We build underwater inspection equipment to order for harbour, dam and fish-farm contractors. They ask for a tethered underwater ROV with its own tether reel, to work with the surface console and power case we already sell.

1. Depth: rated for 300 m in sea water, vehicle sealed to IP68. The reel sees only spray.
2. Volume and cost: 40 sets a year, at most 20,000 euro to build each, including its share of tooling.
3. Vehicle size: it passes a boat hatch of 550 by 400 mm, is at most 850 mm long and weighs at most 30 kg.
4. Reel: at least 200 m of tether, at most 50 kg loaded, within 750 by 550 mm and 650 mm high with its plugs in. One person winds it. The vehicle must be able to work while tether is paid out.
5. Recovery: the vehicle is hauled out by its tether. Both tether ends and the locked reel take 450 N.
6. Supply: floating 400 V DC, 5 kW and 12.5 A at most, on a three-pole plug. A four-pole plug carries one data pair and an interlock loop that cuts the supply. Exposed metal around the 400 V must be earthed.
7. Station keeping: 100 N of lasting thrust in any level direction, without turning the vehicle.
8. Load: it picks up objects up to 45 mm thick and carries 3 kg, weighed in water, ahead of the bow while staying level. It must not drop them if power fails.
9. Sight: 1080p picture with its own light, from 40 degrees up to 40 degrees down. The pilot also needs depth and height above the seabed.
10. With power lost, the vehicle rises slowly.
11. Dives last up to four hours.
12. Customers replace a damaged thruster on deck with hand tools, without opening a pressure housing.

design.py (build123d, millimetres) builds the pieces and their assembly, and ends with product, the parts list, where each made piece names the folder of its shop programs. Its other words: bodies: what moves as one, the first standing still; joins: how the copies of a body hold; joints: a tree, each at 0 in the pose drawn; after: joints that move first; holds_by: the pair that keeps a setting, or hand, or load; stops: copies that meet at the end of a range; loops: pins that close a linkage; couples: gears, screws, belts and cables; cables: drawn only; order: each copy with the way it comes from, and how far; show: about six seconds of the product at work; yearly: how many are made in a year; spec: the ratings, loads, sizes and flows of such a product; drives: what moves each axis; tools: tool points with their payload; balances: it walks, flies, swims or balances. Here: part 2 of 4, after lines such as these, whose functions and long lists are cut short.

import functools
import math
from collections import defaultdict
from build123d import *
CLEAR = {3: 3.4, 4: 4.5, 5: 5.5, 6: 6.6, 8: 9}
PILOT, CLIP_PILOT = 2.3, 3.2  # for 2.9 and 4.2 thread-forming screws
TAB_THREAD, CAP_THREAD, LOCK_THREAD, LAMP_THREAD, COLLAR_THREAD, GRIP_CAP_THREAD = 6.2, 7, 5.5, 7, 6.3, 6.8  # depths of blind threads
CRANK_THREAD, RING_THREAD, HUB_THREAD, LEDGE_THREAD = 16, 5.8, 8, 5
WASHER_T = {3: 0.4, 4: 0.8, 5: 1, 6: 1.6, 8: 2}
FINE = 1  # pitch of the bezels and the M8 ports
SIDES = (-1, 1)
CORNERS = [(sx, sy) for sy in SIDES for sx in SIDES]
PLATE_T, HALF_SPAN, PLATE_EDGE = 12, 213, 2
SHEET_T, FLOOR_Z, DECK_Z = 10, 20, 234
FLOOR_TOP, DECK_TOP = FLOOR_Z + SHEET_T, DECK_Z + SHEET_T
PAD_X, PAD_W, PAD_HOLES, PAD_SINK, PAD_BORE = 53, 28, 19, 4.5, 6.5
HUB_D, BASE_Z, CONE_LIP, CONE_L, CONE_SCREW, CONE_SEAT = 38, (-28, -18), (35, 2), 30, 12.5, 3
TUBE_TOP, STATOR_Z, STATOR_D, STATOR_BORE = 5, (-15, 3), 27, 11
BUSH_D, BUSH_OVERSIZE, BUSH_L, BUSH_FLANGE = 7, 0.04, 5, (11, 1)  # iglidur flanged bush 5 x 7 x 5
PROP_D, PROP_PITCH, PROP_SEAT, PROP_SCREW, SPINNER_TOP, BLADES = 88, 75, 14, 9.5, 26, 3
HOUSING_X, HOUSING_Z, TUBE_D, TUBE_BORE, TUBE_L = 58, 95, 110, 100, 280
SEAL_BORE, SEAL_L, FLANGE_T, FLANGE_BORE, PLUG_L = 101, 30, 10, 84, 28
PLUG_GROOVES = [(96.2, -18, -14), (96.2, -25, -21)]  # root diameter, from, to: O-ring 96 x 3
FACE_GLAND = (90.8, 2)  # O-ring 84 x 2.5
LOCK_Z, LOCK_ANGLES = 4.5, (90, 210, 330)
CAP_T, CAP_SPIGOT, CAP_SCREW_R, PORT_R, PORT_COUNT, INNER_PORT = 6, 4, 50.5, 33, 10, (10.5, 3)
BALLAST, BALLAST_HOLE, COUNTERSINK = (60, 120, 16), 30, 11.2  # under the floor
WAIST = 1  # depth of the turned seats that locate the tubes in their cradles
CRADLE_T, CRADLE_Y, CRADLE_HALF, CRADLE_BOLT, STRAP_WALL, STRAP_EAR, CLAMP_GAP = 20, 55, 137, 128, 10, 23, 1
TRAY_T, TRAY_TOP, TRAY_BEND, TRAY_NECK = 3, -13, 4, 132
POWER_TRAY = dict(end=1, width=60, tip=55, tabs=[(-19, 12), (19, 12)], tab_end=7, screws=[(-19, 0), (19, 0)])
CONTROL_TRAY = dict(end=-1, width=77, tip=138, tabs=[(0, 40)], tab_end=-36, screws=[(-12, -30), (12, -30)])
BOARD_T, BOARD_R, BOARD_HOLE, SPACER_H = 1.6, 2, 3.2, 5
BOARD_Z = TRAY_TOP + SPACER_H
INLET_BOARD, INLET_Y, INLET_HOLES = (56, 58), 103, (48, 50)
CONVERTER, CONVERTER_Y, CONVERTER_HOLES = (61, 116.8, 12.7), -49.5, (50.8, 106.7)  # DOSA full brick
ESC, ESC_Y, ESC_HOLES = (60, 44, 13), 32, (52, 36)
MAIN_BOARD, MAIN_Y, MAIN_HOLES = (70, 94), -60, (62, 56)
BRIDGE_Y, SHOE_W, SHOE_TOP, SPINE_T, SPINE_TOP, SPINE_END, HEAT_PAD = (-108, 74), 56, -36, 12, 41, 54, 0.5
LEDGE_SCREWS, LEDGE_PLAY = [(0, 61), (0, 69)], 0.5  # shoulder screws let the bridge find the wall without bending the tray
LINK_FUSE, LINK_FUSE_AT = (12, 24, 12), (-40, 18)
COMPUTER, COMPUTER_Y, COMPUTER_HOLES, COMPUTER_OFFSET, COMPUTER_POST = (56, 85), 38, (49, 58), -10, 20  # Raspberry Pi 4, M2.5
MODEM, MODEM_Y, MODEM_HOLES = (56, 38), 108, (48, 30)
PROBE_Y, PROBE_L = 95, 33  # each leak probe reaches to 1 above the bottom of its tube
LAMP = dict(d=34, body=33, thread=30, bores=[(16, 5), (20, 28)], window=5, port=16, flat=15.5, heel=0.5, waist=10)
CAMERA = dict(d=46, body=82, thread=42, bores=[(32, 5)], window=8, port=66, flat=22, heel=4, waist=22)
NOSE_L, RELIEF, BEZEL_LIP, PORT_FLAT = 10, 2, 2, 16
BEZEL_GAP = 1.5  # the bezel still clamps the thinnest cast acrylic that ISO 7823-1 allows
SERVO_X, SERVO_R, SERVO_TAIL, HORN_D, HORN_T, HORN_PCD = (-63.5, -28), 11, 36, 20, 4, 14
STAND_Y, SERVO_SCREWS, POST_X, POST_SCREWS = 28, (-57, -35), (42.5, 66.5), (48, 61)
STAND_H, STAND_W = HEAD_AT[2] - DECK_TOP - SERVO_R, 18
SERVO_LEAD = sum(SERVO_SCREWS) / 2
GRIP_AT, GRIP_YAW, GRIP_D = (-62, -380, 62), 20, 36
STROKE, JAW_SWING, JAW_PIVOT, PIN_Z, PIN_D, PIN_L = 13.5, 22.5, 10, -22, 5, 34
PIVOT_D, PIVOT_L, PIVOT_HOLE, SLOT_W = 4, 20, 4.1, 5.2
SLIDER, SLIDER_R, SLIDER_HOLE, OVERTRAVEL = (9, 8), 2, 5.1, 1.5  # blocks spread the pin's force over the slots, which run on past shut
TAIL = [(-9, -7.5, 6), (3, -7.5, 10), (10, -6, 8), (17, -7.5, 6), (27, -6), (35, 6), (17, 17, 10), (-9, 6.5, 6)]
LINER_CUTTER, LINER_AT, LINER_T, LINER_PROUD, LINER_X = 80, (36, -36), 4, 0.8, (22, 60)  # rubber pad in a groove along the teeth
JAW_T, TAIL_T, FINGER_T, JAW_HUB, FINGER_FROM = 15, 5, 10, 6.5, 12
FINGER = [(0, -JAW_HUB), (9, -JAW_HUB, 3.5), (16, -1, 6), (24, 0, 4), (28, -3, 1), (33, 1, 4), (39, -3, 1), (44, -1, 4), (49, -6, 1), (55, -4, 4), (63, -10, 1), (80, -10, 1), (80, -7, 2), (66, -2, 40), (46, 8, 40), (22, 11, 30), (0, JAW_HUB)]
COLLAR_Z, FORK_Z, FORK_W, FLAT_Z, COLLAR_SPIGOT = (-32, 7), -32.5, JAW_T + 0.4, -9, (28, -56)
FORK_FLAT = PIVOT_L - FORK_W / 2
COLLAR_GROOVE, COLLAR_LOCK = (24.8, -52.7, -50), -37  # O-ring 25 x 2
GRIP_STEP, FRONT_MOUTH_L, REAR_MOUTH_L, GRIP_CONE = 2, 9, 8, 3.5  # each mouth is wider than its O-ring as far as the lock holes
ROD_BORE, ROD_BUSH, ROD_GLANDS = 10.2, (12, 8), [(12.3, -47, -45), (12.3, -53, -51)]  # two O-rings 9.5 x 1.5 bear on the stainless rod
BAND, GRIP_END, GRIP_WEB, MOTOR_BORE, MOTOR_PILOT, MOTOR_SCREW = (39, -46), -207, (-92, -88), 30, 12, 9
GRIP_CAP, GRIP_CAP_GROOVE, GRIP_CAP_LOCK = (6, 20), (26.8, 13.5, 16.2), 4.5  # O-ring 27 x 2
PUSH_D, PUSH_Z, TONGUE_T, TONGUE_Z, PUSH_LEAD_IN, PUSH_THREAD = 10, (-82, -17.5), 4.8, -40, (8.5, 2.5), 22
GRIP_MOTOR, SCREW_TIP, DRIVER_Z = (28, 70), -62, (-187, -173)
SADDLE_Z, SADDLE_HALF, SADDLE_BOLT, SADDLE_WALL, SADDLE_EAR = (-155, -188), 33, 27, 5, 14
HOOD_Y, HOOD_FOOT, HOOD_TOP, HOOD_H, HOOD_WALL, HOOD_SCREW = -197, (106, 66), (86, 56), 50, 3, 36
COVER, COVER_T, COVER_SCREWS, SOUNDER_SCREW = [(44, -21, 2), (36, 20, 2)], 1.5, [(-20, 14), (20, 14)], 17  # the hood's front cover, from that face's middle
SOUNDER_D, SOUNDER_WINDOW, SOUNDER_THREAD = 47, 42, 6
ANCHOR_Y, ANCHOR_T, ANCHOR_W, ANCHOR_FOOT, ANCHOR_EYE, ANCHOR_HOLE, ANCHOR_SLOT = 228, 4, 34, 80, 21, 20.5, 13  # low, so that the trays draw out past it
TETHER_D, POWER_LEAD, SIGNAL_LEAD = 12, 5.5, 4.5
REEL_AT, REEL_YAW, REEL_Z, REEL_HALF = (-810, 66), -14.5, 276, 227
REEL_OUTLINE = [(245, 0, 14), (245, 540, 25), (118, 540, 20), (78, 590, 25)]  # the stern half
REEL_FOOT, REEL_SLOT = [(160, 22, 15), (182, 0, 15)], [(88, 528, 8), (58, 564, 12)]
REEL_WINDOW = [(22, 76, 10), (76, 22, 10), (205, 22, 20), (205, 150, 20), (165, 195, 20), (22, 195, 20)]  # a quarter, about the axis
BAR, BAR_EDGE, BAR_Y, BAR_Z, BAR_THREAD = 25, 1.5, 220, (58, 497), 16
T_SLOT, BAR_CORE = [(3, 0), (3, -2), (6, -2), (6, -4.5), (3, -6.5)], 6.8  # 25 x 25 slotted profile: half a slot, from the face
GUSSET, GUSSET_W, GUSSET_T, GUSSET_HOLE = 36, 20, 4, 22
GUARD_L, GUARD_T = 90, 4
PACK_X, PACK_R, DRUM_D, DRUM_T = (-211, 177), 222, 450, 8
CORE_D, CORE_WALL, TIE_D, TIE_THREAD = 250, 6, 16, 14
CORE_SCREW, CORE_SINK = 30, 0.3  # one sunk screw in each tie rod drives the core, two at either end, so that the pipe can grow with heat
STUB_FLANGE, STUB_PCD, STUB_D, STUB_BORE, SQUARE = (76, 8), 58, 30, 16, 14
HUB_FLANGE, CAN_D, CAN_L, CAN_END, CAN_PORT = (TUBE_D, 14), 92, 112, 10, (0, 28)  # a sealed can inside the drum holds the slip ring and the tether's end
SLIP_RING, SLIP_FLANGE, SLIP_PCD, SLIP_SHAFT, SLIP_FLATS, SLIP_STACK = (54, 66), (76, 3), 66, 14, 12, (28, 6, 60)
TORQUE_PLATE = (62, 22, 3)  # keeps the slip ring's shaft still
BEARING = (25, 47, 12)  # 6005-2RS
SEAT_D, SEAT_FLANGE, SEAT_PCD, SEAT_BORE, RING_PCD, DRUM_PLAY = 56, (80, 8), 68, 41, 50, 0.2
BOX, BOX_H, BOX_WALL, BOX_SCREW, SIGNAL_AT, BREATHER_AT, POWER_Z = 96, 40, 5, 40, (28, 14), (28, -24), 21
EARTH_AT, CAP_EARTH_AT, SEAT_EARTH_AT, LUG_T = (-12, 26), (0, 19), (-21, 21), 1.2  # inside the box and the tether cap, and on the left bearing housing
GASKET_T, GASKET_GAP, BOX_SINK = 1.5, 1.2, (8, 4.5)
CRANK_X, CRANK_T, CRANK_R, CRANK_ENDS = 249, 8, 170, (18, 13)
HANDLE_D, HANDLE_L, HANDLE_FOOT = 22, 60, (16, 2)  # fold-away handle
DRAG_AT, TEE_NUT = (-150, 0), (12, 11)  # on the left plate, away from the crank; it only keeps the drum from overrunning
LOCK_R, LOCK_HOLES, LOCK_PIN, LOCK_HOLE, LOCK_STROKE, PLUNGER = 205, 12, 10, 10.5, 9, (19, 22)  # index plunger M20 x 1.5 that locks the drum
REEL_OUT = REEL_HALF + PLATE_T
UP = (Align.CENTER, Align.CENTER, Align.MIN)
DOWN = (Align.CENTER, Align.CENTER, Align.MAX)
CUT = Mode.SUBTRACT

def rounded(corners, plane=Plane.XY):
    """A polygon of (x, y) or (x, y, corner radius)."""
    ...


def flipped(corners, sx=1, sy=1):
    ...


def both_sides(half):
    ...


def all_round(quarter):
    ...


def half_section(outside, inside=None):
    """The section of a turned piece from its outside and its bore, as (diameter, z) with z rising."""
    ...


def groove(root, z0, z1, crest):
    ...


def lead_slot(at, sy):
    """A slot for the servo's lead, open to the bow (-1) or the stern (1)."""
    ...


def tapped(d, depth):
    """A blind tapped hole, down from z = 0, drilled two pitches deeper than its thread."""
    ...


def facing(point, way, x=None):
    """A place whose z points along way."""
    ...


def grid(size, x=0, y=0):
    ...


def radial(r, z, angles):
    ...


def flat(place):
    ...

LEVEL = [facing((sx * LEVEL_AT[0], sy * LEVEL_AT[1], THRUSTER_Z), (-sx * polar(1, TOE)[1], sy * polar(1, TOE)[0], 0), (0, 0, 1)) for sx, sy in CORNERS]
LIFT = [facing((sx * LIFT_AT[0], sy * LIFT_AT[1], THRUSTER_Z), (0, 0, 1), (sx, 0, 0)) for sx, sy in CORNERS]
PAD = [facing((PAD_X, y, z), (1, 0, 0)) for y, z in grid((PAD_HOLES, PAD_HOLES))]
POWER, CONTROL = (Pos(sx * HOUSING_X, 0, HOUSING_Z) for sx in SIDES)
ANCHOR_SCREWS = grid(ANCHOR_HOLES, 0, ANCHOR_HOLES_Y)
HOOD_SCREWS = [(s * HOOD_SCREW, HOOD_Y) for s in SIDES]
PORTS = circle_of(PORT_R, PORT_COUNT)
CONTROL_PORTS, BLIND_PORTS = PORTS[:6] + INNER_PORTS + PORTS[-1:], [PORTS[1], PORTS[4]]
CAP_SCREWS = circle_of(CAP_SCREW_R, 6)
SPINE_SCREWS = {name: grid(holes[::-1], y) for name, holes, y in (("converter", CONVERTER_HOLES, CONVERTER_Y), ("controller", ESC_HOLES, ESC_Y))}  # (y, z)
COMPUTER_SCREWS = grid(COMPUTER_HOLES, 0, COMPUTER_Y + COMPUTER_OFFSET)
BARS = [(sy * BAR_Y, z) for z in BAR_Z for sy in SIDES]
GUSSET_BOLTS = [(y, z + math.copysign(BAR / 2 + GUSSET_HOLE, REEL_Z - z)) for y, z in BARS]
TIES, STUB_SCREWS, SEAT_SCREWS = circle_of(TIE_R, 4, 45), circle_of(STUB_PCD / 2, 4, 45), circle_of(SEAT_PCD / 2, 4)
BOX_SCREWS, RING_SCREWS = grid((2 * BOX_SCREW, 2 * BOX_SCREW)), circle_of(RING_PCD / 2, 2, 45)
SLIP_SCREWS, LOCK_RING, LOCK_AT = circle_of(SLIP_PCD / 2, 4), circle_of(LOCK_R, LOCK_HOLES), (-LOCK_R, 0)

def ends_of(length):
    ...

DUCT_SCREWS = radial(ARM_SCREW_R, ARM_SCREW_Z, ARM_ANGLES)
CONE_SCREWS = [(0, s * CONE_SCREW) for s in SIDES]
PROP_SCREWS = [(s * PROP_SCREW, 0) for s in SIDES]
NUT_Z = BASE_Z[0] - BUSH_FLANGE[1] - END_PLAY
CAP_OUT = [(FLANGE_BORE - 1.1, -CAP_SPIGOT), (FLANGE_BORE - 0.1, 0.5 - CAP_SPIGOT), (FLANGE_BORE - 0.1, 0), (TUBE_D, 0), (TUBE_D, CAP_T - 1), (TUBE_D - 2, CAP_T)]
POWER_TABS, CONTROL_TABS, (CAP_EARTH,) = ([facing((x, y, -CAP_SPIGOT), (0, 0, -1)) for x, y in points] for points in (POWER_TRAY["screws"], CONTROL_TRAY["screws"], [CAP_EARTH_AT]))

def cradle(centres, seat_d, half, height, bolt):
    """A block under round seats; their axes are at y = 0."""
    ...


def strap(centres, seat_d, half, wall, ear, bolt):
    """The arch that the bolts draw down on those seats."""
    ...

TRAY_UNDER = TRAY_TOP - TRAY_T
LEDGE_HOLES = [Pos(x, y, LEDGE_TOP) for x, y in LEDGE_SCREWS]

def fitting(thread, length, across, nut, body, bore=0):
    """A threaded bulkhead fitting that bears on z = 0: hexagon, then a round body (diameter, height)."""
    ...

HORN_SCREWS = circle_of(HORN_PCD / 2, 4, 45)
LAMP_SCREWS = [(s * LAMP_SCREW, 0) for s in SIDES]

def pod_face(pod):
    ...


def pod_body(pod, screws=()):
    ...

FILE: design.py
def bezel_profile(pod):
    d, thread, face, aperture = pod["d"], pod["thread"], pod_face(pod), pod["bores"][-1][0]
    z0, seat = pod["body"] + BEZEL_GAP, face + pod["window"]
    top = seat + BEZEL_LIP
    outside = [(d - 1, z0), (d, z0 + 0.5), (d, top - 1.5), (d - 3, top)]
    return outside, [(thread, z0), (thread, face + BEZEL_GAP), (thread - 1.6, face + BEZEL_GAP), (thread - 1.6, seat), (aperture + 2, seat), (aperture + 2, top)]


def bezel_relief(pod):
    return pod["thread"] + 0.4, pod_face(pod) + BEZEL_GAP - RELIEF, pod_face(pod) + BEZEL_GAP


def bezel(pod):
    crest, z0, z1 = bezel_relief(pod)
    with BuildPart() as ring:
        revolve(half_section(*bezel_profile(pod)), Axis.Z)
        revolve(groove(pod["thread"] - 1, z0, z1, crest), Axis.Z, mode=CUT)
    return ring.part


def window_d(pod):
    return pod["thread"] - 2


def window(pod):
    with BuildPart() as pane:
        Cylinder(window_d(pod) / 2, pod["window"], align=UP)
    return pane.part


def make_lamp_body():
    return pod_body(LAMP, LAMP_SCREWS)


def make_lamp_bezel():
    return bezel(LAMP)


def make_lamp_window():
    return window(LAMP)


def make_camera_body():
    return pod_body(CAMERA)


def make_camera_bezel():
    return bezel(CAMERA)


def make_camera_window():
    return window(CAMERA)


def make_led_module():
    (_, floor), (head, step) = LAMP["bores"]
    face = pod_face(LAMP) - 0.1
    with BuildPart() as module:
        outside = [(LAMP["waist"], floor + 1), (LAMP["waist"], step), (head - 0.2, step), (head - 0.2, face)]
        revolve(half_section(outside, [(0, floor + 1), (0, face - 2), (head - 6, face - 2), (head - 2, face)]), Axis.Z)
    return module.part


def make_camera_module():
    (bore, floor), face = CAMERA["bores"][0], pod_face(CAMERA) - 0.1
    with BuildPart() as module:
        lens = [(0, floor), (0, face - 1), (14, face - 2), (14, face - 5), (bore - 6, face - 5), (bore - 4, face)]
        revolve(half_section([(bore - 0.2, floor), (bore - 0.2, face)], lens), Axis.Z)
        revolve(groove(CAMERA["waist"], floor + 8, CAMERA["port"] + 8, bore), Axis.Z, mode=CUT)
    return module.part


def make_servo():
    with BuildPart() as case:
        profile = [(-SERVO_R, -SERVO_R, SERVO_R - 0.5), (SERVO_TAIL, -SERVO_R), (SERVO_TAIL, SERVO_R, 3), (-SERVO_R, SERVO_R, SERVO_R - 0.5)]
        extrude(rounded(profile, Plane.YZ.offset(SERVO_X[0])), amount=SERVO_X[1] - SERVO_X[0])
        with Locations(facing((SERVO_X[0], 0, 0), (-1, 0, 0))):
            Cylinder(3.05, 8.2, align=DOWN, mode=CUT)
        with Locations(*[facing((x, STAND_Y, -SERVO_R), (0, 0, -1)) for x in SERVO_SCREWS]):
            Cylinder(2, 8, align=DOWN, mode=CUT)
    return case.part


def make_servo_horn():
    with BuildPart() as horn:
        Cylinder(HORN_D / 2, HORN_T, align=DOWN)
        Cylinder(3, HORN_T + 8.5, align=DOWN)
        with Locations(*HORN_SCREWS):
            Hole(1.5)
    return horn.part


def make_servo_stand():
    with BuildPart() as stand:
        with BuildSketch(Plane.XY.offset(-SERVO_R)):
            with Locations((SERVO_LEAD, STAND_Y)):
                RectangleRounded(SERVO_X[1] - SERVO_X[0], STAND_W, 4)
            add(lead_slot((SERVO_LEAD, STAND_Y), 1), mode=CUT)
            with Locations(*[(x, STAND_Y) for x in SERVO_SCREWS]):
                Circle(CLEAR[4] / 2, mode=CUT)
        extrude(amount=-STAND_H)
    return stand.part


def make_pivot_post():
    foot, y0, y1 = -SERVO_R - STAND_H, STAND_Y - STAND_W / 2, STAND_Y + STAND_W / 2
    with BuildPart() as post:
        profile = [(-SERVO_R, -SERVO_R, SERVO_R - 0.5), (y0, -SERVO_R, 8), (y0, foot), (y1, foot), (y1, SERVO_R, 20), (-SERVO_R, SERVO_R, SERVO_R - 0.5)]
        extrude(rounded(profile, Plane.YZ.offset(POST_X[0])), amount=POST_X[1] - POST_X[0])
        with Locations(facing((POST_X[1], 0, 0), (1, 0, 0))):
            Hole(BUSH_D / 2)
        with Locations(*[(x, STAND_Y, foot) for x in POST_SCREWS]):
            Cylinder(1.7, 14, align=UP, mode=CUT)  # for 4.2 thread-forming screws
    return post.part


# ---- Gripper
GRIP_OUT = [(GRIP_D - 1, GRIP_END), (GRIP_D, GRIP_END + 0.5), (GRIP_D, BAND[1] - 1.5), BAND, (BAND[0], COLLAR_Z[0] - 1), (BAND[0] - 2, COLLAR_Z[0])]
FRONT_MOUTH, REAR_MOUTH = COLLAR_SPIGOT[0] + GRIP_STEP, MOTOR_BORE + GRIP_STEP
GRIP_IN = [(REAR_MOUTH + 0.6, GRIP_END), (REAR_MOUTH, GRIP_END + 0.3), (REAR_MOUTH, GRIP_END + REAR_MOUTH_L), (MOTOR_BORE, GRIP_END + REAR_MOUTH_L + GRIP_CONE),
           (MOTOR_BORE, GRIP_WEB[0]), (MOTOR_PILOT, GRIP_WEB[0]), (MOTOR_PILOT, GRIP_WEB[1]), (COLLAR_SPIGOT[0], GRIP_WEB[1]),
           (COLLAR_SPIGOT[0], COLLAR_Z[0] - FRONT_MOUTH_L - GRIP_CONE), (FRONT_MOUTH, COLLAR_Z[0] - FRONT_MOUTH_L), (FRONT_MOUTH, COLLAR_Z[0] - 0.3), (FRONT_MOUTH + 0.6, COLLAR_Z[0])]
GRIP_FRONT_LOCKS = radial(BAND[0] / 2, COLLAR_LOCK, LOCK_ANGLES)
GRIP_REAR_LOCKS = radial(GRIP_D / 2, GRIP_END + GRIP_CAP_LOCK, LOCK_ANGLES)
GRIP_SEAT = GRIP_D - WAIST
GRIP_WAISTS = [(GRIP_SEAT, z - CRADLE_T / 2 - 0.1, z + CRADLE_T / 2 + 0.1) for z in SADDLE_Z]
MOTOR_SCREWS = [Pos(s * MOTOR_SCREW, 0, GRIP_WEB[1]) for s in SIDES]


def make_gripper_tube():
    with BuildPart() as tube:
        revolve(half_section(GRIP_OUT, GRIP_IN), Axis.Z)
        for waist in GRIP_WAISTS:
            revolve(groove(*waist, GRIP_D), Axis.Z, mode=CUT)
        with Locations(*GRIP_FRONT_LOCKS, *GRIP_REAR_LOCKS, *MOTOR_SCREWS):
            Cylinder(CLEAR[3] / 2, 7, align=DOWN, mode=CUT)
    return tube.part


SPIGOT_D, FRONT_FIT = COLLAR_SPIGOT[0] - 0.08, FRONT_MOUTH - 0.08
COLLAR_OUT = [(SPIGOT_D - 1.6, COLLAR_SPIGOT[1]), (SPIGOT_D, COLLAR_SPIGOT[1] + 0.8), (SPIGOT_D, COLLAR_Z[0] - FRONT_MOUTH_L - 0.5), (FRONT_FIT, COLLAR_Z[0] - FRONT_MOUTH_L + 0.5),
              (FRONT_FIT, COLLAR_Z[0]), (GRIP_D, COLLAR_Z[0]), (GRIP_D, COLLAR_Z[1] - 1), (GRIP_D - 2, COLLAR_Z[1])]
BUSH_SEAT = FORK_Z - ROD_BUSH[1]
COLLAR_IN = [(ROD_BORE, COLLAR_SPIGOT[1]), (ROD_BORE, BUSH_SEAT), (ROD_BUSH[0], BUSH_SEAT), (ROD_BUSH[0], FORK_Z - 0.5), (ROD_BUSH[0] + 1, FORK_Z), (ROD_BUSH[0] + 1, COLLAR_Z[1])]
COLLAR_LOCKS = radial(FRONT_FIT / 2, COLLAR_LOCK, LOCK_ANGLES)
GUIDE_L = OVERTRAVEL + STROKE + 0.5
GUIDE_Z = PIN_Z - OVERTRAVEL + GUIDE_L / 2
PIVOTS = [facing((s * JAW_PIVOT, FORK_FLAT, 0), (0, 1, 0)) for s in SIDES]


def make_gripper_collar():
    with BuildPart() as collar:
        revolve(half_section(COLLAR_OUT, COLLAR_IN), Axis.Z)
        revolve(groove(*COLLAR_GROOVE, GRIP_D), Axis.Z, mode=CUT)
        for crest, z0, z1 in ROD_GLANDS:
            revolve(groove(PUSH_D, z0, z1, crest), Axis.Z, mode=CUT)
        with Locations((0, 0, FORK_Z)):
            Box(2 * GRIP_D, FORK_W, 2 * GRIP_D, align=UP, mode=CUT)
        with Locations(*[(0, s * (FORK_FLAT + 5), FLAT_Z) for s in SIDES]):
            Box(GRIP_D, 10, GRIP_D, align=UP, mode=CUT)
        with Locations(*PIVOTS):
            Cylinder(1.5, 2 * FORK_FLAT, align=DOWN, mode=CUT)  # M3 in the lower ear
            Cylinder(PIVOT_HOLE / 2, FORK_FLAT, align=DOWN, mode=CUT)
        with BuildSketch(Plane.XZ):  # guides the cam pin's ends, and so keeps the rod from turning
            with Locations((0, GUIDE_Z)):
                SlotCenterToCenter(GUIDE_L, SLOT_W, rotation=90)
        extrude(amount=GRIP_D, both=True, mode=CUT)
        with Locations(*COLLAR_LOCKS):
            add(tapped(3, COLLAR_THREAD), mode=CUT)
    return collar.part


GRIP_PLUG_D, REAR_FIT = MOTOR_BORE - 0.08, REAR_MOUTH - 0.08
GRIP_CAP_OUT = [(GRIP_D - 3, -GRIP_CAP[0]), (GRIP_D, 1.5 - GRIP_CAP[0]), (GRIP_D, 0), (REAR_FIT, 0), (REAR_FIT, REAR_MOUTH_L - 0.5), (GRIP_PLUG_D, REAR_MOUTH_L + 0.5),
                (GRIP_PLUG_D, GRIP_CAP[1] - 0.8), (GRIP_PLUG_D - 1.6, GRIP_CAP[1])]
GRIP_CAP_LOCKS = radial(REAR_FIT / 2, GRIP_CAP_LOCK, LOCK_ANGLES)
GRIP_PORT, GRIP_PORT_THREAD = facing((0, 0, -GRIP_CAP[0]), (0, 0, -1)), 8


def make_gripper_cap():
    with BuildPart() as cap:
        revolve(half_section(GRIP_CAP_OUT), Axis.Z)
        revolve(groove(*GRIP_CAP_GROOVE, GRIP_D), Axis.Z, mode=CUT)
        Hole((8 - FINE) / 2)
        with Locations(GRIP_PORT):
            Cylinder(4, GRIP_PORT_THREAD, align=DOWN, mode=CUT)  # M8 x 1 penetrator
        with Locations(*GRIP_CAP_LOCKS):
            add(tapped(3, GRIP_CAP_THREAD), mode=CUT)
    return cap.part


ROD_FIT = PUSH_D - 0.05
PUSH_OUT = [(PUSH_LEAD_IN[0], PUSH_Z[0]), (ROD_FIT, PUSH_Z[0] + PUSH_LEAD_IN[1]), (ROD_FIT, PUSH_Z[1] - 1), (ROD_FIT - 2, PUSH_Z[1])]
PIN_HOLE = facing((0, TONGUE_T / 2, PIN_Z), (0, 1, 0))


def make_push_rod():
    with BuildPart() as rod:
        revolve(half_section(PUSH_OUT), Axis.Z)
        with Locations(*[(0, s * (TONGUE_T / 2 + 2), TONGUE_Z) for s in SIDES]):
            Box(PUSH_D, 4, 30, align=UP, mode=CUT)
        with Locations(PIN_HOLE):
            Hole(PIN_D / 2, TONGUE_T)
        with Locations(facing((0, 0, PUSH_Z[0]), (0, 0, -1))):
            add(tapped(6, PUSH_THREAD), mode=CUT)
    return rod.part


PIN_HALF = [(PIN_D + 0.05, TONGUE_T / 2 - 0.2), (PIN_D - 0.04, TONGUE_T / 2), (PIN_D - 0.04, PIN_L / 2 - 0.3), (PIN_D - 0.6, PIN_L / 2)]
PIN_OUT = flipped(PIN_HALF, 1, -1)[::-1] + PIN_HALF


def make_cam_pin():
    """Its middle is knurled, and pressed into the rod's tongue."""
    with BuildPart() as pin:
        revolve(half_section(PIN_OUT), Axis.Z)
    return pin.part


def shoulder_screw(length):
    with BuildPart() as screw:
        revolve(half_section([(3, -length - 4), (3, -length), (PIVOT_D - 0.03, -length), (PIVOT_D - 0.03, 0), (6, 0), (6, 3)]), Axis.Z)
        with BuildSketch(Plane.XY.offset(3)):
            RegularPolygon(1, 6, major_radius=False)
        extrude(amount=-1.8, mode=CUT)
    return screw.part


# Where the rod's pin lies in a jaw, shut and open; the jaw's x is forward and its y outward
SLOT = [Vector(PIN_Z, -JAW_PIVOT), Vector(PIN_Z + STROKE, -JAW_PIVOT).rotate(Axis.Z, -JAW_SWING)]
SLOT_WAY = (SLOT[1] - SLOT[0]).normalized()
SLOT_L = (SLOT[1] - SLOT[0]).length
SLIDER_AT = Pos(SLOT[0].X, SLOT[0].Y, JAW_T / 2 - TAIL_T) * Rot(0, 0, math.degrees(math.atan2(SLOT_WAY.Y, SLOT_WAY.X)))


def make_jaw():
    with BuildPart() as jaw:
        with BuildSketch():
            add(rounded(FINGER))
            Circle(JAW_HUB)
        extrude(amount=JAW_T / 2, both=True)
        with Locations(*[(FINGER_FROM, 0, s * JAW_T / 2) for s in SIDES]):
            Box(100, 50, JAW_T - FINGER_T, align=(Align.MIN, Align.CENTER, Align.CENTER), mode=CUT)
        with BuildSketch(Plane(SLIDER_AT)):
            add(rounded(TAIL))
            with Locations(((SLOT_L - OVERTRAVEL) / 2, 0)):
                RectangleRounded(OVERTRAVEL + SLOT_L + SLIDER[0], SLIDER[1] + 0.1, SLIDER_R, mode=CUT)
        extrude(amount=TAIL_T)
        with Locations(LINER_AT):
            Cylinder(LINER_CUTTER / 2, LINER_T, mode=CUT)
        Hole(PIVOT_HOLE / 2)
    return jaw.part


def make_jaw_pad():
    with BuildPart() as pad:
        with BuildSketch():
            with Locations((0, -LINER_PROUD)):
                add(rounded(FINGER))
            with Locations(LINER_AT):
                Circle(LINER_CUTTER / 2, mode=Mode.INTERSECT)
            with Locations((sum(LINER_X) / 2, 0)):
                Rectangle(LINER_X[1] - LINER_X[0], LINER_CUTTER, mode=Mode.INTERSECT)
        extrude(amount=LINER_T / 2, both=True)
    return pad.part


def make_cam_slider():
    with BuildPart() as slider:
        with BuildSketch():
            RectangleRounded(*SLIDER, SLIDER_R)
        extrude(amount=TAIL_T)
        Hole(SLIDER_HOLE / 2)
    return slider.part


def make_gripper_motor():
    d, length = GRIP_MOTOR
    with BuildPart() as motor:
        revolve(half_section([(d, GRIP_WEB[0] - length), (d, GRIP_WEB[0]), (MOTOR_PILOT - 0.1, GRIP_WEB[0]), (MOTOR_PILOT - 0.1, GRIP_WEB[0] + 2)]), Axis.Z)
        with Locations((0, 0, GRIP_WEB[0] + 2)):
            Cylinder(3.05, 12.1, align=DOWN, mode=CUT)
        with Locations(*[(*flat(at), GRIP_WEB[0]) for at in MOTOR_SCREWS]):
            Cylinder(1.5, 6, align=DOWN, mode=CUT)
    return motor.part


def make_lead_screw():
    with BuildPart() as screw:
        revolve(half_section([(6, GRIP_WEB[0] - 10), (6, SCREW_TIP - 0.6), (4.8, SCREW_TIP)]), Axis.Z)
    return screw.part


def make_gripper_driver():
    with BuildPart() as driver:
        revolve(half_section([(MOTOR_BORE - 0.4, z) for z in DRIVER_Z]), Axis.Z)
    return driver.part


def make_gripper_saddle():
    return cradle((0,), GRIP_SEAT, SADDLE_HALF, GRIP_AT[2] - FLOOR_TOP, (SADDLE_BOLT, 5))


def make_gripper_strap():
    return strap((0,), GRIP_SEAT, SADDLE_HALF, SADDLE_WALL, SADDLE_EAR, (SADDLE_BOLT, 5))


# ---- Echo sounder and tether anchor
SOUNDER_H = HOOD_H - HOOD_WALL
SOUNDER_SCREWS = [(s * SOUNDER_SCREW, 0) for s in SIDES]
HOOD_FRONT = facing((0, -(HOOD_FOOT[1] + HOOD_TOP[1]) / 4, HOOD_H / 2), (0, -HOOD_H, (HOOD_FOOT[1] - HOOD_TOP[1]) / 2), (1, 0, 0))


def make_sounder_hood():
    with BuildPart() as hood:
        for z, size in ((0, HOOD_FOOT), (HOOD_H, HOOD_TOP)):
            with BuildSketch(Plane.XY.offset(z)):
                RectangleRounded(*size, 6)
        loft()
        chamfer(hood.edges().group_by(Axis.Z)[-1], 1.5)
        for z, size in ((0, HOOD_FOOT), (SOUNDER_H, HOOD_TOP)):
            with BuildSketch(Plane.XY.offset(z)):
                RectangleRounded(size[0] - 2 * HOOD_WALL, size[1] - 2 * HOOD_WALL, 3)
        loft(mode=CUT)
        with Locations(*[(x, 0) for x, _ in HOOD_SCREWS]):
            Cylinder(5, SOUNDER_H + 1, align=UP)
            Cylinder(1.7, 14, align=UP, mode=CUT)  # for 4.2 thread-forming screws
        with Locations((0, 0, SOUNDER_H + 1)):
            Cylinder(SOUNDER_D / 2 + 2, 12, align=DOWN)
        Cylinder(SOUNDER_D / 2 + 0.2, SOUNDER_H, align=UP, mode=CUT)
        Hole(8)
        with Locations(*[(x, y, HOOD_H) for x, y in SOUNDER_SCREWS]):
            Hole(CLEAR[3] / 2, HOOD_WALL)
        with Locations(*[HOOD_FRONT * Pos(x, y, -COVER_T) for x, y in COVER_SCREWS]):
            Cylinder(3.5, 9, align=DOWN)
            Cylinder(PILOT / 2, 9, align=DOWN, mode=CUT)
        with BuildSketch(Plane(HOOD_FRONT)):
            add(rounded(both_sides(COVER)))
            offset(amount=0.4)
        extrude(amount=-COVER_T, mode=CUT)
    return hood.part


def make_hood_cover():
    with BuildPart() as cover:
        extrude(rounded(both_sides(COVER)), amount=COVER_T)
        with Locations(*COVER_SCREWS):
            Hole(CLEAR[3] / 2)
    return cover.part


def make_sounder():
    with BuildPart() as sounder:
        Cylinder(SOUNDER_D / 2, SOUNDER_H, align=UP)
        chamfer(sounder.edges().group_by(Axis.Z)[-1], 1)
        with Locations((0, 0, SOUNDER_H)):
            Cylinder(4, 7, align=DOWN, mode=CUT)
        with Locations(*[(x, y, SOUNDER_H) for x, y in SOUNDER_SCREWS]):
            Cylinder(1.5, SOUNDER_THREAD, align=DOWN, mode=CUT)
    return sounder.part


def make_tether_anchor():
    with BuildPart() as anchor:
        side = [(-ANCHOR_FOOT, 0), (ANCHOR_T, 0, 2 * ANCHOR_T), (ANCHOR_T, ANCHOR_EYE), (0, ANCHOR_EYE), (0, ANCHOR_T, ANCHOR_T), (-ANCHOR_FOOT, ANCHOR_T)]
        extrude(rounded(side, Plane.YZ), amount=ANCHOR_W / 2, both=True)
        with BuildSketch(Plane.XZ):
            with Locations((0, ANCHOR_EYE)):
                Circle(ANCHOR_W / 2)
                Rectangle(ANCHOR_W, ANCHOR_W, align=(Align.CENTER, Align.MAX), mode=CUT)
        extrude(amount=-ANCHOR_T)
        with Locations(facing((0, 0, ANCHOR_EYE), (0, 1, 0))):
            Hole(ANCHOR_HOLE / 2, 2 * ANCHOR_T)
        with Locations((0, 0, ANCHOR_EYE)):
            Box(ANCHOR_SLOT, 4 * ANCHOR_T, ANCHOR_W, align=UP, mode=CUT)  # lets in the tether, whose plug can't pass the eye
        with Locations(*ANCHOR_SCREWS):
            Hole(CLEAR[5] / 2)
    return anchor.part


# ---- Reel
def about_axis(points):
    return [(x, REEL_Z + y) for x, y in points]


LEFT_HOLES = [(5, about_axis(BOX_SCREWS)), (TEE_NUT[0], about_axis([DRAG_AT])), (20.2, about_axis([LOCK_AT]))]  # for M4 heat-set inserts, the tee nut and the plunger


def reel_plate(*holes):
    with BuildPart() as plate:
        with BuildSketch():
            add(rounded(both_sides(REEL_FOOT + REEL_OUTLINE)))
            add(rounded(both_sides(REEL_SLOT)), mode=CUT)
            with Locations((0, REEL_Z)):
                for sx, sy in CORNERS:
                    add(rounded(flipped(REEL_WINDOW, sx, sy)), mode=CUT)
        extrude(amount=PLATE_T)
        fillet(plate.edges().group_by(Axis.Z)[0] + plate.edges().group_by(Axis.Z)[-1], PLATE_EDGE)
        for d, points in [(SEAT_D, [(0, REEL_Z)]), (CLEAR[8], BARS), (CLEAR[5], GUSSET_BOLTS + about_axis(SEAT_SCREWS)), *holes]:
            with Locations(*points):
                Hole(d / 2)
    return plate.part


def make_reel_left_plate():
    return reel_plate(*LEFT_HOLES)


def make_reel_right_plate():
    return reel_plate()


def make_cross_bar():
    with BuildPart() as bar:
        with BuildSketch():
            RectangleRounded(BAR, BAR, BAR_EDGE)
            with Locations(*[Rot(0, 0, angle) * Pos(0, BAR / 2) for angle in range(0, 360, 90)]):
                add(rounded(both_sides(T_SLOT)), mode=CUT)
            Circle(BAR_CORE / 2, mode=CUT)
        extrude(amount=REEL_HALF, both=True)
        with Locations(*ends_of(2 * REEL_HALF)):
            Cylinder(4, BAR_THREAD, align=DOWN, mode=CUT)
    return bar.part


SLOT_NUT = [(2.9, -0.5), (2.9, -2), (5.8, -2), (5.8, -4.3), (3.9, -5.5)]


def make_slot_nut():
    with BuildPart() as nut:
        extrude(rounded(both_sides(SLOT_NUT), Plane.XZ), amount=6, both=True)
        Hole(2.5)
    return nut.part


def make_gusset():
    with BuildPart() as gusset:
        extrude(rounded([(0, 0), (GUSSET, 0), (GUSSET, GUSSET_T), (GUSSET_T, GUSSET), (0, GUSSET)], Plane.XZ), amount=GUSSET_W / 2, both=True)
        with Locations((GUSSET_T, 0, GUSSET_T)):
            Box(GUSSET, GUSSET_W - 5, GUSSET, align=(Align.MIN, Align.CENTER, Align.MIN), mode=CUT)
        with Locations(Pos(GUSSET_HOLE, 0, 0), facing((0, 0, GUSSET_HOLE), (1, 0, 0))):
            Hole(CLEAR[5] / 2, GUSSET_T)
    return gusset.part


def make_chafe_guard():
    with BuildPart() as guard:
        with BuildSketch():
            RectangleRounded(BAR + 2 * GUARD_T, BAR + 2 * GUARD_T, BAR_EDGE + GUARD_T)
            RectangleRounded(BAR, BAR, BAR_EDGE, mode=CUT)
        extrude(amount=GUARD_L / 2, both=True)
    return guard.part


def make_drum_flange():
    with BuildPart() as flange:
        with BuildSketch():
            Circle(DRUM_D / 2)
            Circle(STUB_D / 2, mode=CUT)
        extrude(amount=DRUM_T)
        with Locations(*TIES, *STUB_SCREWS):
            Hole(CLEAR[6] / 2)
        with Locations(*LOCK_RING):
            Hole(LOCK_HOLE / 2)
    return flange.part


PACK_W = PACK_X[1] - PACK_X[0]
CORE_HOLE, CORE_HOLE_D = facing((0, CORE_D / 2, PACK_W / 2 - 24), (0, 1, 0)), 25
THERMOSTAT_HOLE, THERMOSTAT_D, THERMOSTAT_SEAT = facing((0, -CORE_D / 2, 0), (0, -1, 0)), 10, CORE_WALL + 0.35  # its tip lies under the pack's hottest turns
TIE_RODS = [Pos(x, y, 0) * Rot(0, 0, math.degrees(math.atan2(y, x))) * Rot(180 * k, 0, 0) for k, (x, y) in enumerate(TIES)]  # every other one lies end for end
TIE_HOLE = facing((TIE_D / 2, 0, PACK_W / 2 - CORE_SCREW), (1, 0, 0))
CORE_SCREWS, CORE_COUNTERSINK = [at * TIE_HOLE * Pos(0, 0, CORE_WALL) for at in TIE_RODS], COUNTERSINK + 2 * CORE_SINK


def make_drum_core():
    with BuildPart() as core:
        Cylinder(CORE_D / 2, PACK_W)
        Hole(CORE_D / 2 - CORE_WALL)
        with Locations(CORE_HOLE):
            Hole(CORE_HOLE_D / 2, 2 * CORE_WALL)
        with Locations(THERMOSTAT_HOLE):
            Hole(THERMOSTAT_D / 2, 2 * CORE_WALL)
        with Locations(*CORE_SCREWS):
            CounterSinkHole(CLEAR[5] / 2, CORE_COUNTERSINK / 2, 2 * CORE_WALL, counter_sink_angle=90)
    return core.part


def make_tie_rod():
    with BuildPart() as rod:
        Cylinder(TIE_D / 2, PACK_W)
        with Locations(*ends_of(PACK_W)):
            add(tapped(6, TIE_THREAD), mode=CUT)
        with Locations(TIE_HOLE):
            Hole(2.5, TIE_D)  # M5
    return rod.part

def make_tether_pack():
    turns = int(PACK_W // TETHER_D)
    lay = PACK_W / turns
    lift = [0, 2, 4, 1, 0, 3, 5, 2, 0, 1, 4, 0, 2]  # hand-wound turns lie unevenly
    with BuildPart() as pack:
        with BuildSketch(Plane.XZ):
            with Locations((CORE_D / 2, 0)):
                Rectangle(PACK_R - TETHER_D - CORE_D / 2, PACK_W, align=(Align.MIN, Align.CENTER))
            with Locations(*[(PACK_R - TETHER_D - lift[k % len(lift)], (k + 0.5) * lay - PACK_W / 2) for k in range(turns)]):
                SlotOverall(2 * TETHER_D, TETHER_D - 0.5)
        revolve(axis=Axis.Z)
    return pack.part


def stub_profile(flange, reach, tail):
    """A stub shaft from its flange's inner face outward; reach: from the drum flange's inner face to the bearing."""
    d, t = flange
    seat, shoulder = BEARING[0] + 0.01, reach - DRUM_PLAY
    return [(d - 1, -t), (d, 0.5 - t), (d, 0), (STUB_D - 0.1, 0), (STUB_D - 0.1, shoulder), (seat, shoulder), (seat, reach + BEARING[2]), *[(e, reach + z) for e, z in tail]]


LEFT_REACH, RIGHT_REACH = REEL_HALF + PACK_X[0], REEL_HALF - PACK_X[1]
HUB_FACE = -HUB_FLANGE[1] - CAP_SPIGOT
LEFT_STUB = [(d, z - HUB_FLANGE[1]) for d, z in CAP_OUT[:3]] + stub_profile(HUB_FLANGE, LEFT_REACH, [(BEARING[0] - 1, BEARING[2] + 2)])
SQUARE_FROM = CRANK_X - PACK_X[1]
SQUARE_TO = SQUARE_FROM + CRANK_T - 0.5
RIGHT_STUB = stub_profile(STUB_FLANGE, RIGHT_REACH, [(BEARING[0] - 1, BEARING[2] + 2), (BEARING[0] - 1, SQUARE_TO - RIGHT_REACH)])


HUB_THREADS = [(6, HUB_THREAD, [Pos(x, y, 0) for x, y in STUB_SCREWS]), (4, TAB_THREAD, [facing((x, y, HUB_FACE), (0, 0, -1)) for x, y in SLIP_SCREWS]),
               (3, CAP_THREAD, [facing((x, y, -HUB_FLANGE[1]), (0, 0, -1)) for x, y in CAP_SCREWS])]


def make_hollow_stub():
    with BuildPart() as stub:
        revolve(half_section(LEFT_STUB), Axis.Z)
        Hole(STUB_BORE / 2)
        for d, depth, holes in HUB_THREADS:
            with Locations(*holes):
                add(tapped(d, depth), mode=CUT)
    return stub.part


CAN_OUT = [(HUB_FLANGE[0] - 1, 0), (HUB_FLANGE[0], 0.5), (HUB_FLANGE[0], CAP_T), (CAN_D, CAP_T), (CAN_D, CAN_L - 1), (CAN_D - 2, CAN_L)]
CAN_IN = [(FACE_GLAND[0], 0), FACE_GLAND, (FLANGE_BORE, FACE_GLAND[1]), (FLANGE_BORE, CAN_L - CAN_END), (0, CAN_L - CAN_END), (0, CAN_L)]


def make_hub_can():
    with BuildPart() as can:
        revolve(half_section(CAN_OUT, CAN_IN), Axis.Z)
        with Locations(*CAP_SCREWS):
            Hole(CLEAR[3] / 2, CAP_T)
        with Locations((0, 0, CAN_L)):
            Hole(10, CAN_END)  # M20 x 1.5 gland
        with Locations((*CAN_PORT, CAN_L)):
            Hole(4, CAN_END)  # M8 x 1 penetrator
    return can.part


def make_crank_stub():
    with BuildPart() as stub:
        revolve(half_section(RIGHT_STUB), Axis.Z)
        with BuildSketch(Plane.XY.offset(SQUARE_FROM)):
            Circle(STUB_D)
            RectangleRounded(SQUARE - 0.1, SQUARE - 0.1, 1, mode=CUT)
        extrude(amount=CRANK_T, mode=CUT)
        with Locations((0, 0, SQUARE_TO)):
            add(tapped(6, CRANK_THREAD), mode=CUT)
        with Locations(*STUB_SCREWS):
            Hole(3)
    return stub.part


SEAT_OUT = [(SEAT_D - 2.1, -PLATE_T), (SEAT_D - 0.1, 1 - PLATE_T), (SEAT_D - 0.1, 0), (SEAT_FLANGE[0], 0), (SEAT_FLANGE[0], SEAT_FLANGE[1] - 1), (SEAT_FLANGE[0] - 2, SEAT_FLANGE[1])]
SEAT_FIT = BEARING[1] - 0.02  # N7
SEAT_IN = [(SEAT_FIT + 1, -PLATE_T), (SEAT_FIT, 0.5 - PLATE_T), (SEAT_FIT, -DRUM_PLAY), (SEAT_BORE, -DRUM_PLAY), (SEAT_BORE, SEAT_FLANGE[1])]
RING_HOLES = [Pos(x, y, SEAT_FLANGE[1]) for x, y in RING_SCREWS]
SEAT_EARTH = Pos(*SEAT_EARTH_AT, SEAT_FLANGE[1])


def make_bearing_housing():
    with BuildPart() as housing:
        revolve(half_section(SEAT_OUT, SEAT_IN), Axis.Z)
        with Locations(*SEAT_SCREWS):
            Hole(2.5)
        with Locations(*RING_HOLES):
            add(tapped(3, RING_THREAD), mode=CUT)
        with Locations(SEAT_EARTH):
            add(tapped(4, RING_THREAD), mode=CUT)  # M4 earth screw, used on the left
    return housing.part


SEAT_FACE = LEFT_REACH + PLATE_T + SEAT_FLANGE[1]
SLIP_REACH = SEAT_FACE - HUB_FACE + 2 * TORQUE_PLATE[2]


def make_slip_ring():
    """Its case turns with the drum; the screw terminals are on its end."""
    (d, length), (flange_d, flange_t) = SLIP_RING, SLIP_FLANGE
    with BuildPart() as case:
        revolve(half_section([(flange_d, 0), (flange_d, flange_t), (d, flange_t), (d, length, 2)]), Axis.Z)
        stack, z0, z1 = SLIP_STACK
        revolve(half_section([(SLIP_SHAFT + 0.2, 0), (SLIP_SHAFT + 0.2, z0 - 0.2), (stack + 0.2, z0 - 0.2), (stack + 0.2, z1 + 0.2)]), Axis.Z, mode=CUT)
        with Locations(*SLIP_SCREWS):
            Hole(CLEAR[4] / 2)
    return case.part


def make_slip_ring_rotor():
    """The stack of rings on its shaft, which brings the leads out through the stub."""
    stack, z0, z1 = SLIP_STACK
    with BuildPart() as rotor:
        revolve(half_section([(SLIP_SHAFT, -SLIP_REACH), (SLIP_SHAFT, z0), (stack, z0), (stack, z1)]), Axis.Z)
        with Locations(*[(0, s * (SLIP_FLATS / 2 + 1), -SLIP_REACH) for s in SIDES]):
            Box(SLIP_SHAFT, 2, 3 * TORQUE_PLATE[2], align=UP, mode=CUT)
    return rotor.part


def make_torque_plate():
    with BuildPart() as plate:
        with BuildSketch():
            SlotOverall(*TORQUE_PLATE[:2])
            RectangleRounded(SLIP_SHAFT + 1, SLIP_FLATS + 0.4, 1, mode=CUT)
            with PolarLocations(RING_PCD / 2, 2):
                Circle(CLEAR[3] / 2, mode=CUT)
        extrude(amount=TORQUE_PLATE[2])
    return plate.part


BOX_ROOM = all_round([(BOX / 2 - BOX_WALL, BOX_SCREW - 17, 8), (BOX_SCREW - 17, BOX / 2 - BOX_WALL, 8)])
SIGNAL_SOCKET, BREATHER, POWER_SOCKET = Pos(*SIGNAL_AT, BOX_H), Pos(*BREATHER_AT, BOX_H), facing((0, BOX / 2, POWER_Z), (0, 1, 0))


def make_junction_box():
    with BuildPart() as box:
        with BuildSketch():
            RectangleRounded(BOX, BOX, 5)
        extrude(amount=BOX_H)
        extrude(rounded(BOX_ROOM), amount=BOX_H - BOX_WALL, mode=CUT)
        with Locations(*[(x, y, BOX_H) for x, y in BOX_SCREWS]):
            CounterBoreHole(CLEAR[4] / 2, BOX_SINK[0] / 2, BOX_SINK[1])
        with Locations(SIGNAL_SOCKET, BREATHER):
            Hole(5, BOX_WALL)  # M10 x 1.5
        with Locations((*EARTH_AT, BOX_H)):
            Hole(2, BOX_WALL)  # M4 earth screw
        with Locations(POWER_SOCKET):
            Hole(8, BOX_WALL)  # M16 x 1.5
    return box.part


def make_box_gasket():
    with BuildPart() as gasket:
        with BuildSketch():
            RectangleRounded(BOX, BOX, 5)
            add(rounded(BOX_ROOM), mode=CUT)
            with Locations(*BOX_SCREWS):
                Circle(CLEAR[4] / 2, mode=CUT)
        extrude(amount=GASKET_T)
    return gasket.part


def deck_plug(d, length, bore, depth):
    with BuildPart() as plug:
        outside = [(d, -depth), (d, 0.5 * length, 3), (0.6 * d, 0.7 * length, 3), (0.5 * d, length)]
        revolve(half_section(outside, [(bore, -depth), (bore, 0), (0, 0), (0, length)]), Axis.Z)
    return plug.part


def make_crank():
    with BuildPart() as crank:
        with BuildSketch():
            Circle(CRANK_ENDS[0])
            with Locations((CRANK_R / 2, 0)):
                SlotCenterToCenter(CRANK_R, 2 * CRANK_ENDS[1])
            Rectangle(SQUARE, SQUARE, mode=CUT)
        extrude(amount=CRANK_T)
        fillet([e for e in crank.edges().filter_by(Axis.Z) if abs(abs(e.center().Y) - CRANK_ENDS[1]) < 0.01 and e.center().X < CRANK_R / 2], 30)
        with Locations((CRANK_R, 0)):
            Hole(4)
    return crank.part


HANDLE_PIVOT = HANDLE_D / 2


def make_handle_foot():
    d, collar = HANDLE_FOOT
    with BuildPart() as foot:
        revolve(half_section([(8, -CRANK_T), (8, 0), (d, 0), (d, collar)]), Axis.Z)
        extrude(rounded([(-5, collar), (5, collar), (5, HANDLE_PIVOT + 5, 4.5), (-5, HANDLE_PIVOT + 5, 4.5)], Plane.XZ), amount=3, both=True)
        with Locations(facing((0, 0, HANDLE_PIVOT), (0, 1, 0))):
            Cylinder(2, 14)
    return foot.part


def make_crank_handle():
    """Folded down on the crank's arm; its axis is z, from the pivot."""
    heel = HANDLE_PIVOT - HANDLE_FOOT[1]
    with BuildPart() as handle:
        revolve(half_section([(16, -heel), (16, 14, 10), (HANDLE_D, 32, 30), (HANDLE_D, HANDLE_L, 6)]), Axis.Z)
        extrude(rounded([(-HANDLE_D, -HANDLE_D), (2, -HANDLE_D), (2, -heel), (-heel, -heel, heel), (-heel, 2), (-HANDLE_D, 2)], Plane.XZ), amount=heel, both=True, mode=CUT)
        Box(HANDLE_D, 6.2, 2 * heel, mode=CUT)
        with Locations(facing((0, 0, 0), (0, 1, 0))):
            Hole(2.05)
    return handle.part


FLANGE_DEPTH = REEL_OUT + PACK_X[0] - DRUM_T  # from the left plate's outside to the drum
DRAG_L = FLANGE_DEPTH + 6
LOCK_TIP, LOCK_COLLAR = 0.5 - FLANGE_DEPTH - DRUM_T, -8


def make_lock_plunger():
    with BuildPart() as body:
        add(fitting(20, PLUNGER[0], 22, 8, (18, PLUNGER[1] - 8), 6.1))
        with Locations((0, 0, LOCK_COLLAR + LOCK_STROKE)):
            Cylinder(LOCK_PIN / 2 + 0.03, PLUNGER[0] + LOCK_STROKE, align=DOWN, mode=CUT)
    return body.part


def make_lock_pin():
    top = PLUNGER[1]
    with BuildPart() as pin:
        knob = [(18, top), (16, top + 8, 4), (30, top + 12, 2), (30, top + 18, 3)]
        revolve(half_section([(LOCK_PIN - 2, LOCK_TIP), (LOCK_PIN, LOCK_TIP + 1), (LOCK_PIN, LOCK_COLLAR), (6, LOCK_COLLAR), (6, top), *knob]), Axis.Z)
    return pin.part


def make_tee_nut():
    d, length = TEE_NUT
    with BuildPart() as nut:
        revolve(half_section([(d, -length), (d, 0), (25, 0), (25, 1.5)]), Axis.Z)
        Hole(5)
    return nut.part


def make_drag_screw():
    with BuildPart() as screw:
        revolve(half_section([(8, 0), (8, 3), (10, 3), (10, DRAG_L), (18, DRAG_L), (18, DRAG_L + 6), (40, DRAG_L + 8, 2), (40, DRAG_L + 20, 3)]), Axis.Z)
        with PolarLocations(24, 5):
            Hole(8, 2 * DRAG_L)
    return screw.part


# ---- Standard parts
def cap_screw(d, length):
    with BuildPart() as screw:
        Cylinder(d / 2, length, align=DOWN)
        Cylinder({2.5: 4.5, 3: 5.5, 4: 7, 5: 8.5, 6: 10}[d] / 2, d, align=UP)
        with BuildSketch(Plane.XY.offset(d)):
            RegularPolygon(0.41 * d, 6, major_radius=False)
        extrude(amount=-0.55 * d, mode=CUT)
    return screw.part


def button_screw(d, length):
    head, height = {3: 5.7, 4: 7.6, 5: 9.5, 6: 10.5, 8: 14}[d], 0.55 * d
    with BuildPart() as screw:
        revolve(half_section([(d, -length), (d, 0), (head, 0), (head, 0.15 * height), (0.9 * head, 0.4 * height), (0.8 * d, height)]), Axis.Z)
        with BuildSketch(Plane.XY.offset(height)):
            RegularPolygon(0.3 * d, 6, major_radius=False)
        extrude(amount=-0.6 * height, mode=CUT)
    return screw.part


def countersunk_screw(d, length):
    with BuildPart() as screw:
        revolve(half_section([(d, -length), (d, -0.62 * d), (2.24 * d, 0)]), Axis.Z)
        with BuildSketch():
            RegularPolygon(0.3 * d, 6, major_radius=False)
        extrude(amount=-0.45 * d, mode=CUT)
    return screw.part


def hexagon_bolt(d, length):
    with BuildPart() as bolt:
        Cylinder(d / 2, length, align=DOWN)
        with BuildSketch():
            RegularPolygon(5 * d / 6, 6, major_radius=False)
        extrude(amount=2 * d / 3)
    return bolt.part


def tapping_screw(d, length):
    with BuildPart() as screw:
        revolve(half_section([(0.2 * d, -length), (d, 0.8 * d - length), (d, 0), (1.9 * d, 0), (1.9 * d, 0.48 * d), (1.24 * d, 0.83 * d)]), Axis.Z)
    return screw.part


def nut(d, across, hexagon, height):
    with BuildPart() as part:
        with BuildSketch():
            RegularPolygon(across / 2, 6, major_radius=False)
        extrude(amount=hexagon)
        Cylinder(0.45 * across, height, align=UP)
        Hole(d / 2)
    return part.part


def ring(bore, d, z0, z1):
    with BuildPart() as part:
        revolve(groove(bore, z0, z1, d), Axis.Z)
    return part.part


def o_ring(bore, cord):
    with BuildPart() as part:
        Torus((bore + cord) / 2, cord / 2)
    return part.part


def dowel(d, length):
    with BuildPart() as pin:
        Cylinder(d / 2, length, align=UP)
        chamfer(pin.edges().filter_by(GeomType.CIRCLE), 0.3)
    return pin.part


# ---- Layout: every copy's place, and the order in which it goes there
places = defaultdict(list)
joins, moving = [], defaultdict(list)
X, Y, Z = Vector(1, 0, 0), Vector(0, 1, 0), Vector(0, 0, 1)
OVER = Rot(180, 0, 0)


def way_of(place, local=Z):
    return [round(v, 4) for v in (place * Pos(local)).position - place.position]


def point_of(place, *local):
    return [round(v, 2) for v in (place * Pos(*local)).position]


def place_of(copy):
    piece, _, number = copy.rpartition("-")
    return places[piece][int(number) - 1]


def copy_at(piece, place):
    places[piece].append(place)
    return f"{piece}-{len(places[piece])}"


class Unit:
    """What is built on the bench as one, in the frame at."""

    def __init__(self, name, at=Location()):
        self.name, self.at, self.steps, self.copies = name, at, [], []

    def put(self, piece, *spots, way=Z, travel=40, join=None):
        """Adds copies; each comes from its own way. join: (the copy that it is joined to, how)."""
        names, ways = [copy_at(piece, self.at * spot) for spot in spots or [Location()]], defaultdict(list)
        for name in names:
            ways[tuple(way_of(place_of(name), way))].append(name)
            joins.extend([[name, *join]] if join else [])
        for direction, same in ways.items():
            self.steps.append({"put": same, "from": list(direction), "travel": travel} if self.steps else {"put": same})
        self.copies += names
        return names[0] if len(names) == 1 else names

    def pair(self, fixed, turning, way=Z, travel=40):
        """The two parts of a bought unit, each as (piece, spot)."""
        names = [copy_at(piece, self.at * spot) for piece, spot in (fixed, turning)]
        self.steps.append({"put": names, "from": way_of(place_of(names[0]), way), "travel": travel})
        self.copies += names
        return names

    def take(self, unit, way=Z, travel=100):
        fit = {"put": ["@" + unit.name], "from": way_of(unit.at, way), "travel": travel} if self.steps else {"put": ["@" + unit.name]}
        self.steps += [{"group": unit.name, "steps": unit.steps}, fit]
        self.copies += unit.copies


def on_top(points, z):
    return [Pos(x, y, z) for x, y in points]


def from_below(points, z):
    return [Pos(x, y, z) * OVER for x, y in points]


def thruster(name, at, hand):
    unit = Unit(name, at)
    base = unit.put("Motor base")
    unit.put("Bush", Pos(0, 0, TUBE_TOP), Pos(0, 0, BASE_Z[0]) * OVER, join=(base, "press"))
    joins.append([unit.pair(("Stator", Location()), ("Rotor", Location()), travel=60)[0], base, "glue"])
    fixed = len(unit.copies) - 1
    unit.put("Washer M4", Pos(0, 0, NUT_Z) * OVER)
    unit.put("Lock nut M4", Pos(0, 0, NUT_Z - WASHER_T[4]) * OVER)
    unit.put("Right propeller" if hand > 0 else "Left propeller")
    unit.put("Cap screw M3x8", *on_top(PROP_SCREWS, PROP_SEAT))
    moving[name] = unit.copies[fixed:]
    unit.put("Motor cone", way=-Z)
    unit.put("Tapping screw 2.9x9.5", *from_below(CONE_SCREWS, BASE_Z[0] - CONE_SEAT))
    duct = unit.put("Duct", travel=70)
    unit.put("Tapping screw 2.9x9.5", *DUCT_SCREWS, travel=15)
    unit.put("Insert M3", *PAD, travel=10, join=(duct, "press"))
    return unit


STATIONS = [f"{end} {side}" for end in ("bow", "stern") for side in ("starboard", "port")]
THRUSTERS = [(f"{station} {kind}", at, sx * sy) for kind, spots in (("thruster", LEVEL), ("lift", LIFT)) for station, at, (sx, sy) in zip(STATIONS, spots, CORNERS)]
thrusters = [thruster(*spec) for spec in THRUSTERS]
PAD_SCREWS = [hole * Pos(0, 0, SHEET_T - PAD_SINK) for hole in PAD]


def housing_end(at, sy):
    """The frame of a flange: z points out of the tube's bow (-1) or stern (1) end, and y is up."""
    return at * facing((0, sy * TUBE_L / 2, 0), (0, sy, 0), (-sy, 0, 0))


def end_cap(name, end, piece, fittings, ports):
    unit = Unit(name, end * Pos(0, 0, FLANGE_T))
    unit.put(piece)
    for fitting_name, (x, y) in zip(fittings, ports):
        unit.put(fitting_name, Pos(x, y, CAP_T))
    return unit


def mount_board(unit, piece, holes, y):
    unit.put("Spacer", *on_top(grid(holes, 0, y), TRAY_TOP))
    unit.put(piece, Pos(0, y, BOARD_Z))
    unit.put("Button screw M3x10", *on_top(grid(holes, 0, y), BOARD_Z + BOARD_T))


def bonded(unit, screw, spots, travel=40):
    """Screws of which the first has a toothed washer: it bites through the anodising, and so carries earth and anode on to the next piece."""
    unit.put("Toothed washer M3", spots[0], travel=travel)
    unit.put(screw, spots[0] * Pos(0, 0, WASHER_T[3]), *spots[1:], travel=travel)


def close_cap(cap, end, travel=40):
    """The seal flange goes over the tray, if there is one, onto its cap."""
    flange = Unit(f"{cap.name} flange", end)
    flange.put("Seal flange")
    for _, z0, z1 in PLUG_GROOVES:
        flange.put("O-ring 96x3", Pos(0, 0, (z0 + z1) / 2), way=-Z)
    flange.put("O-ring 84x2.5", Pos(0, 0, FLANGE_T - FACE_GLAND[1] / 2))
    cap.take(flange, -Z, travel)
    cap.at = end
    bonded(cap, "Cap screw M3x12", on_top(CAP_SCREWS, FLANGE_T + CAP_T))
    return cap


def housing(name, at, end, cap):
    """Every lead ends on the cap that carries the tray, so the two are wired on the bench and draw out together; the other cap is blind."""
    blind = close_cap(end_cap(f"{name} blind cap", housing_end(at, -end), "End cap", ["Vent plug", "Anode"], BLIND_PORTS), housing_end(at, -end))
    unit = Unit(name, at)
    unit.put("Housing tube", Rot(90, 0, 0))
    for sy, closure, travel in ((end, cap, 320), (-end, blind, 40)):
        unit.at = closure.at = housing_end(at, sy)
        unit.take(closure, travel=travel)
        bonded(unit, "Button screw M3x8", radial(TUBE_D / 2, -LOCK_Z, LOCK_ANGLES), 15)
    unit.at = at
    return unit


def on_spine(sx, points, height=0):
    return [facing((sx * (SPINE_T / 2 + height), y, z), sx * X, Z) for y, z in points]


bridge = Unit("heat bridge", POWER)
bridge.put("Heat bridge")
for sx in SIDES:
    for piece, y, size, screws in (("Converter", CONVERTER_Y, CONVERTER, "converter"), ("Motor controller", ESC_Y, ESC, "controller")):
        bridge.put(piece, *on_spine(sx, [(y, 0)]))
        bridge.put("Cap screw M3x18", *on_spine(sx, SPINE_SCREWS[screws], size[2]))
bridge.put("Link fuse", *on_spine(-1, [LINK_FUSE_AT], CONVERTER[2]), join=("Converter-1", "glue"))
bridge.put("Thermal pad", way=-Z, join=("Heat bridge-1", "glue"))
bridge.put("Wedge lock", join=("Heat bridge-1", "glue"))
joins.append(["Wedge lock-1", "Housing tube-1", "clamp"])

POWER_END, CONTROL_END = housing_end(POWER, POWER_TRAY["end"]), housing_end(CONTROL, CONTROL_TRAY["end"])
POWER_SOCKETS = ["Motor socket"] * 3 + ["Data socket"] + ["Motor socket"] * 6
CONTROL_SOCKETS = ["Data socket"] * 6 + ["Motor socket", "Data socket"]
tether_cap = end_cap("tether cap", POWER_END, "Tether cap", POWER_SOCKETS, PORTS)
tether_cap.put("Tether gland", Pos(0, 0, CAP_T))
tether_cap.put("Earth lug", CAP_EARTH)
tether_cap.put("Earth screw", CAP_EARTH * Pos(0, 0, LUG_T))
tether_cap.put("Power tray", tether_cap.at.inverse() * POWER, way=-Y)
tether_cap.put("Button screw M4x8", *[hole * Pos(0, 0, TRAY_T) for hole in POWER_TABS])
tether_cap.at = POWER
mount_board(tether_cap, "Inlet board", INLET_HOLES, INLET_Y)
close_cap(tether_cap, POWER_END, 140).at = POWER  # probe and bridge are too deep for the flange, so they follow it
tether_cap.put("Leak probe", Pos(0, PROBE_Y, TRAY_UNDER), way=-Z, join=("Power tray-1", "glue"))
tether_cap.take(bridge, -Y, 30)
tether_cap.put("Bridge screw", *[hole * Pos(0, 0, TRAY_T + 2 * LEDGE_PLAY) for hole in LEDGE_HOLES])
power = housing("power housing", POWER, POWER_TRAY["end"], tether_cap)

control_tray = Unit("control tray", CONTROL)
control_tray.put("Control tray")
for board, holes, y in (("Interface board", MAIN_HOLES, MAIN_Y), ("Modem", MODEM_HOLES, MODEM_Y)):
    mount_board(control_tray, board, holes, y)
COMPUTER_TOP = TRAY_TOP + COMPUTER_POST + BOARD_T
control_tray.put("Tall spacer", *on_top(COMPUTER_SCREWS, TRAY_TOP))
control_tray.put("Computer", Pos(0, COMPUTER_Y, TRAY_TOP + COMPUTER_POST))
control_tray.put("Cap screw M2.5x25", *on_top(COMPUTER_SCREWS, COMPUTER_TOP))
control_cap = end_cap("control cap", CONTROL_END, "Control cap", CONTROL_SOCKETS + ["Depth sensor"], CONTROL_PORTS)
control_cap.take(control_tray, Y, 30)
control_cap.put("Button screw M4x8", *[hole * Pos(0, 0, TRAY_T) for hole in CONTROL_TABS])
close_cap(control_cap, CONTROL_END, 330).at = CONTROL
control_cap.put("Leak probe", Pos(0, -PROBE_Y, TRAY_UNDER), way=-Z, join=("Control tray-1", "glue"))
control = housing("control housing", CONTROL, CONTROL_TRAY["end"], control_cap)
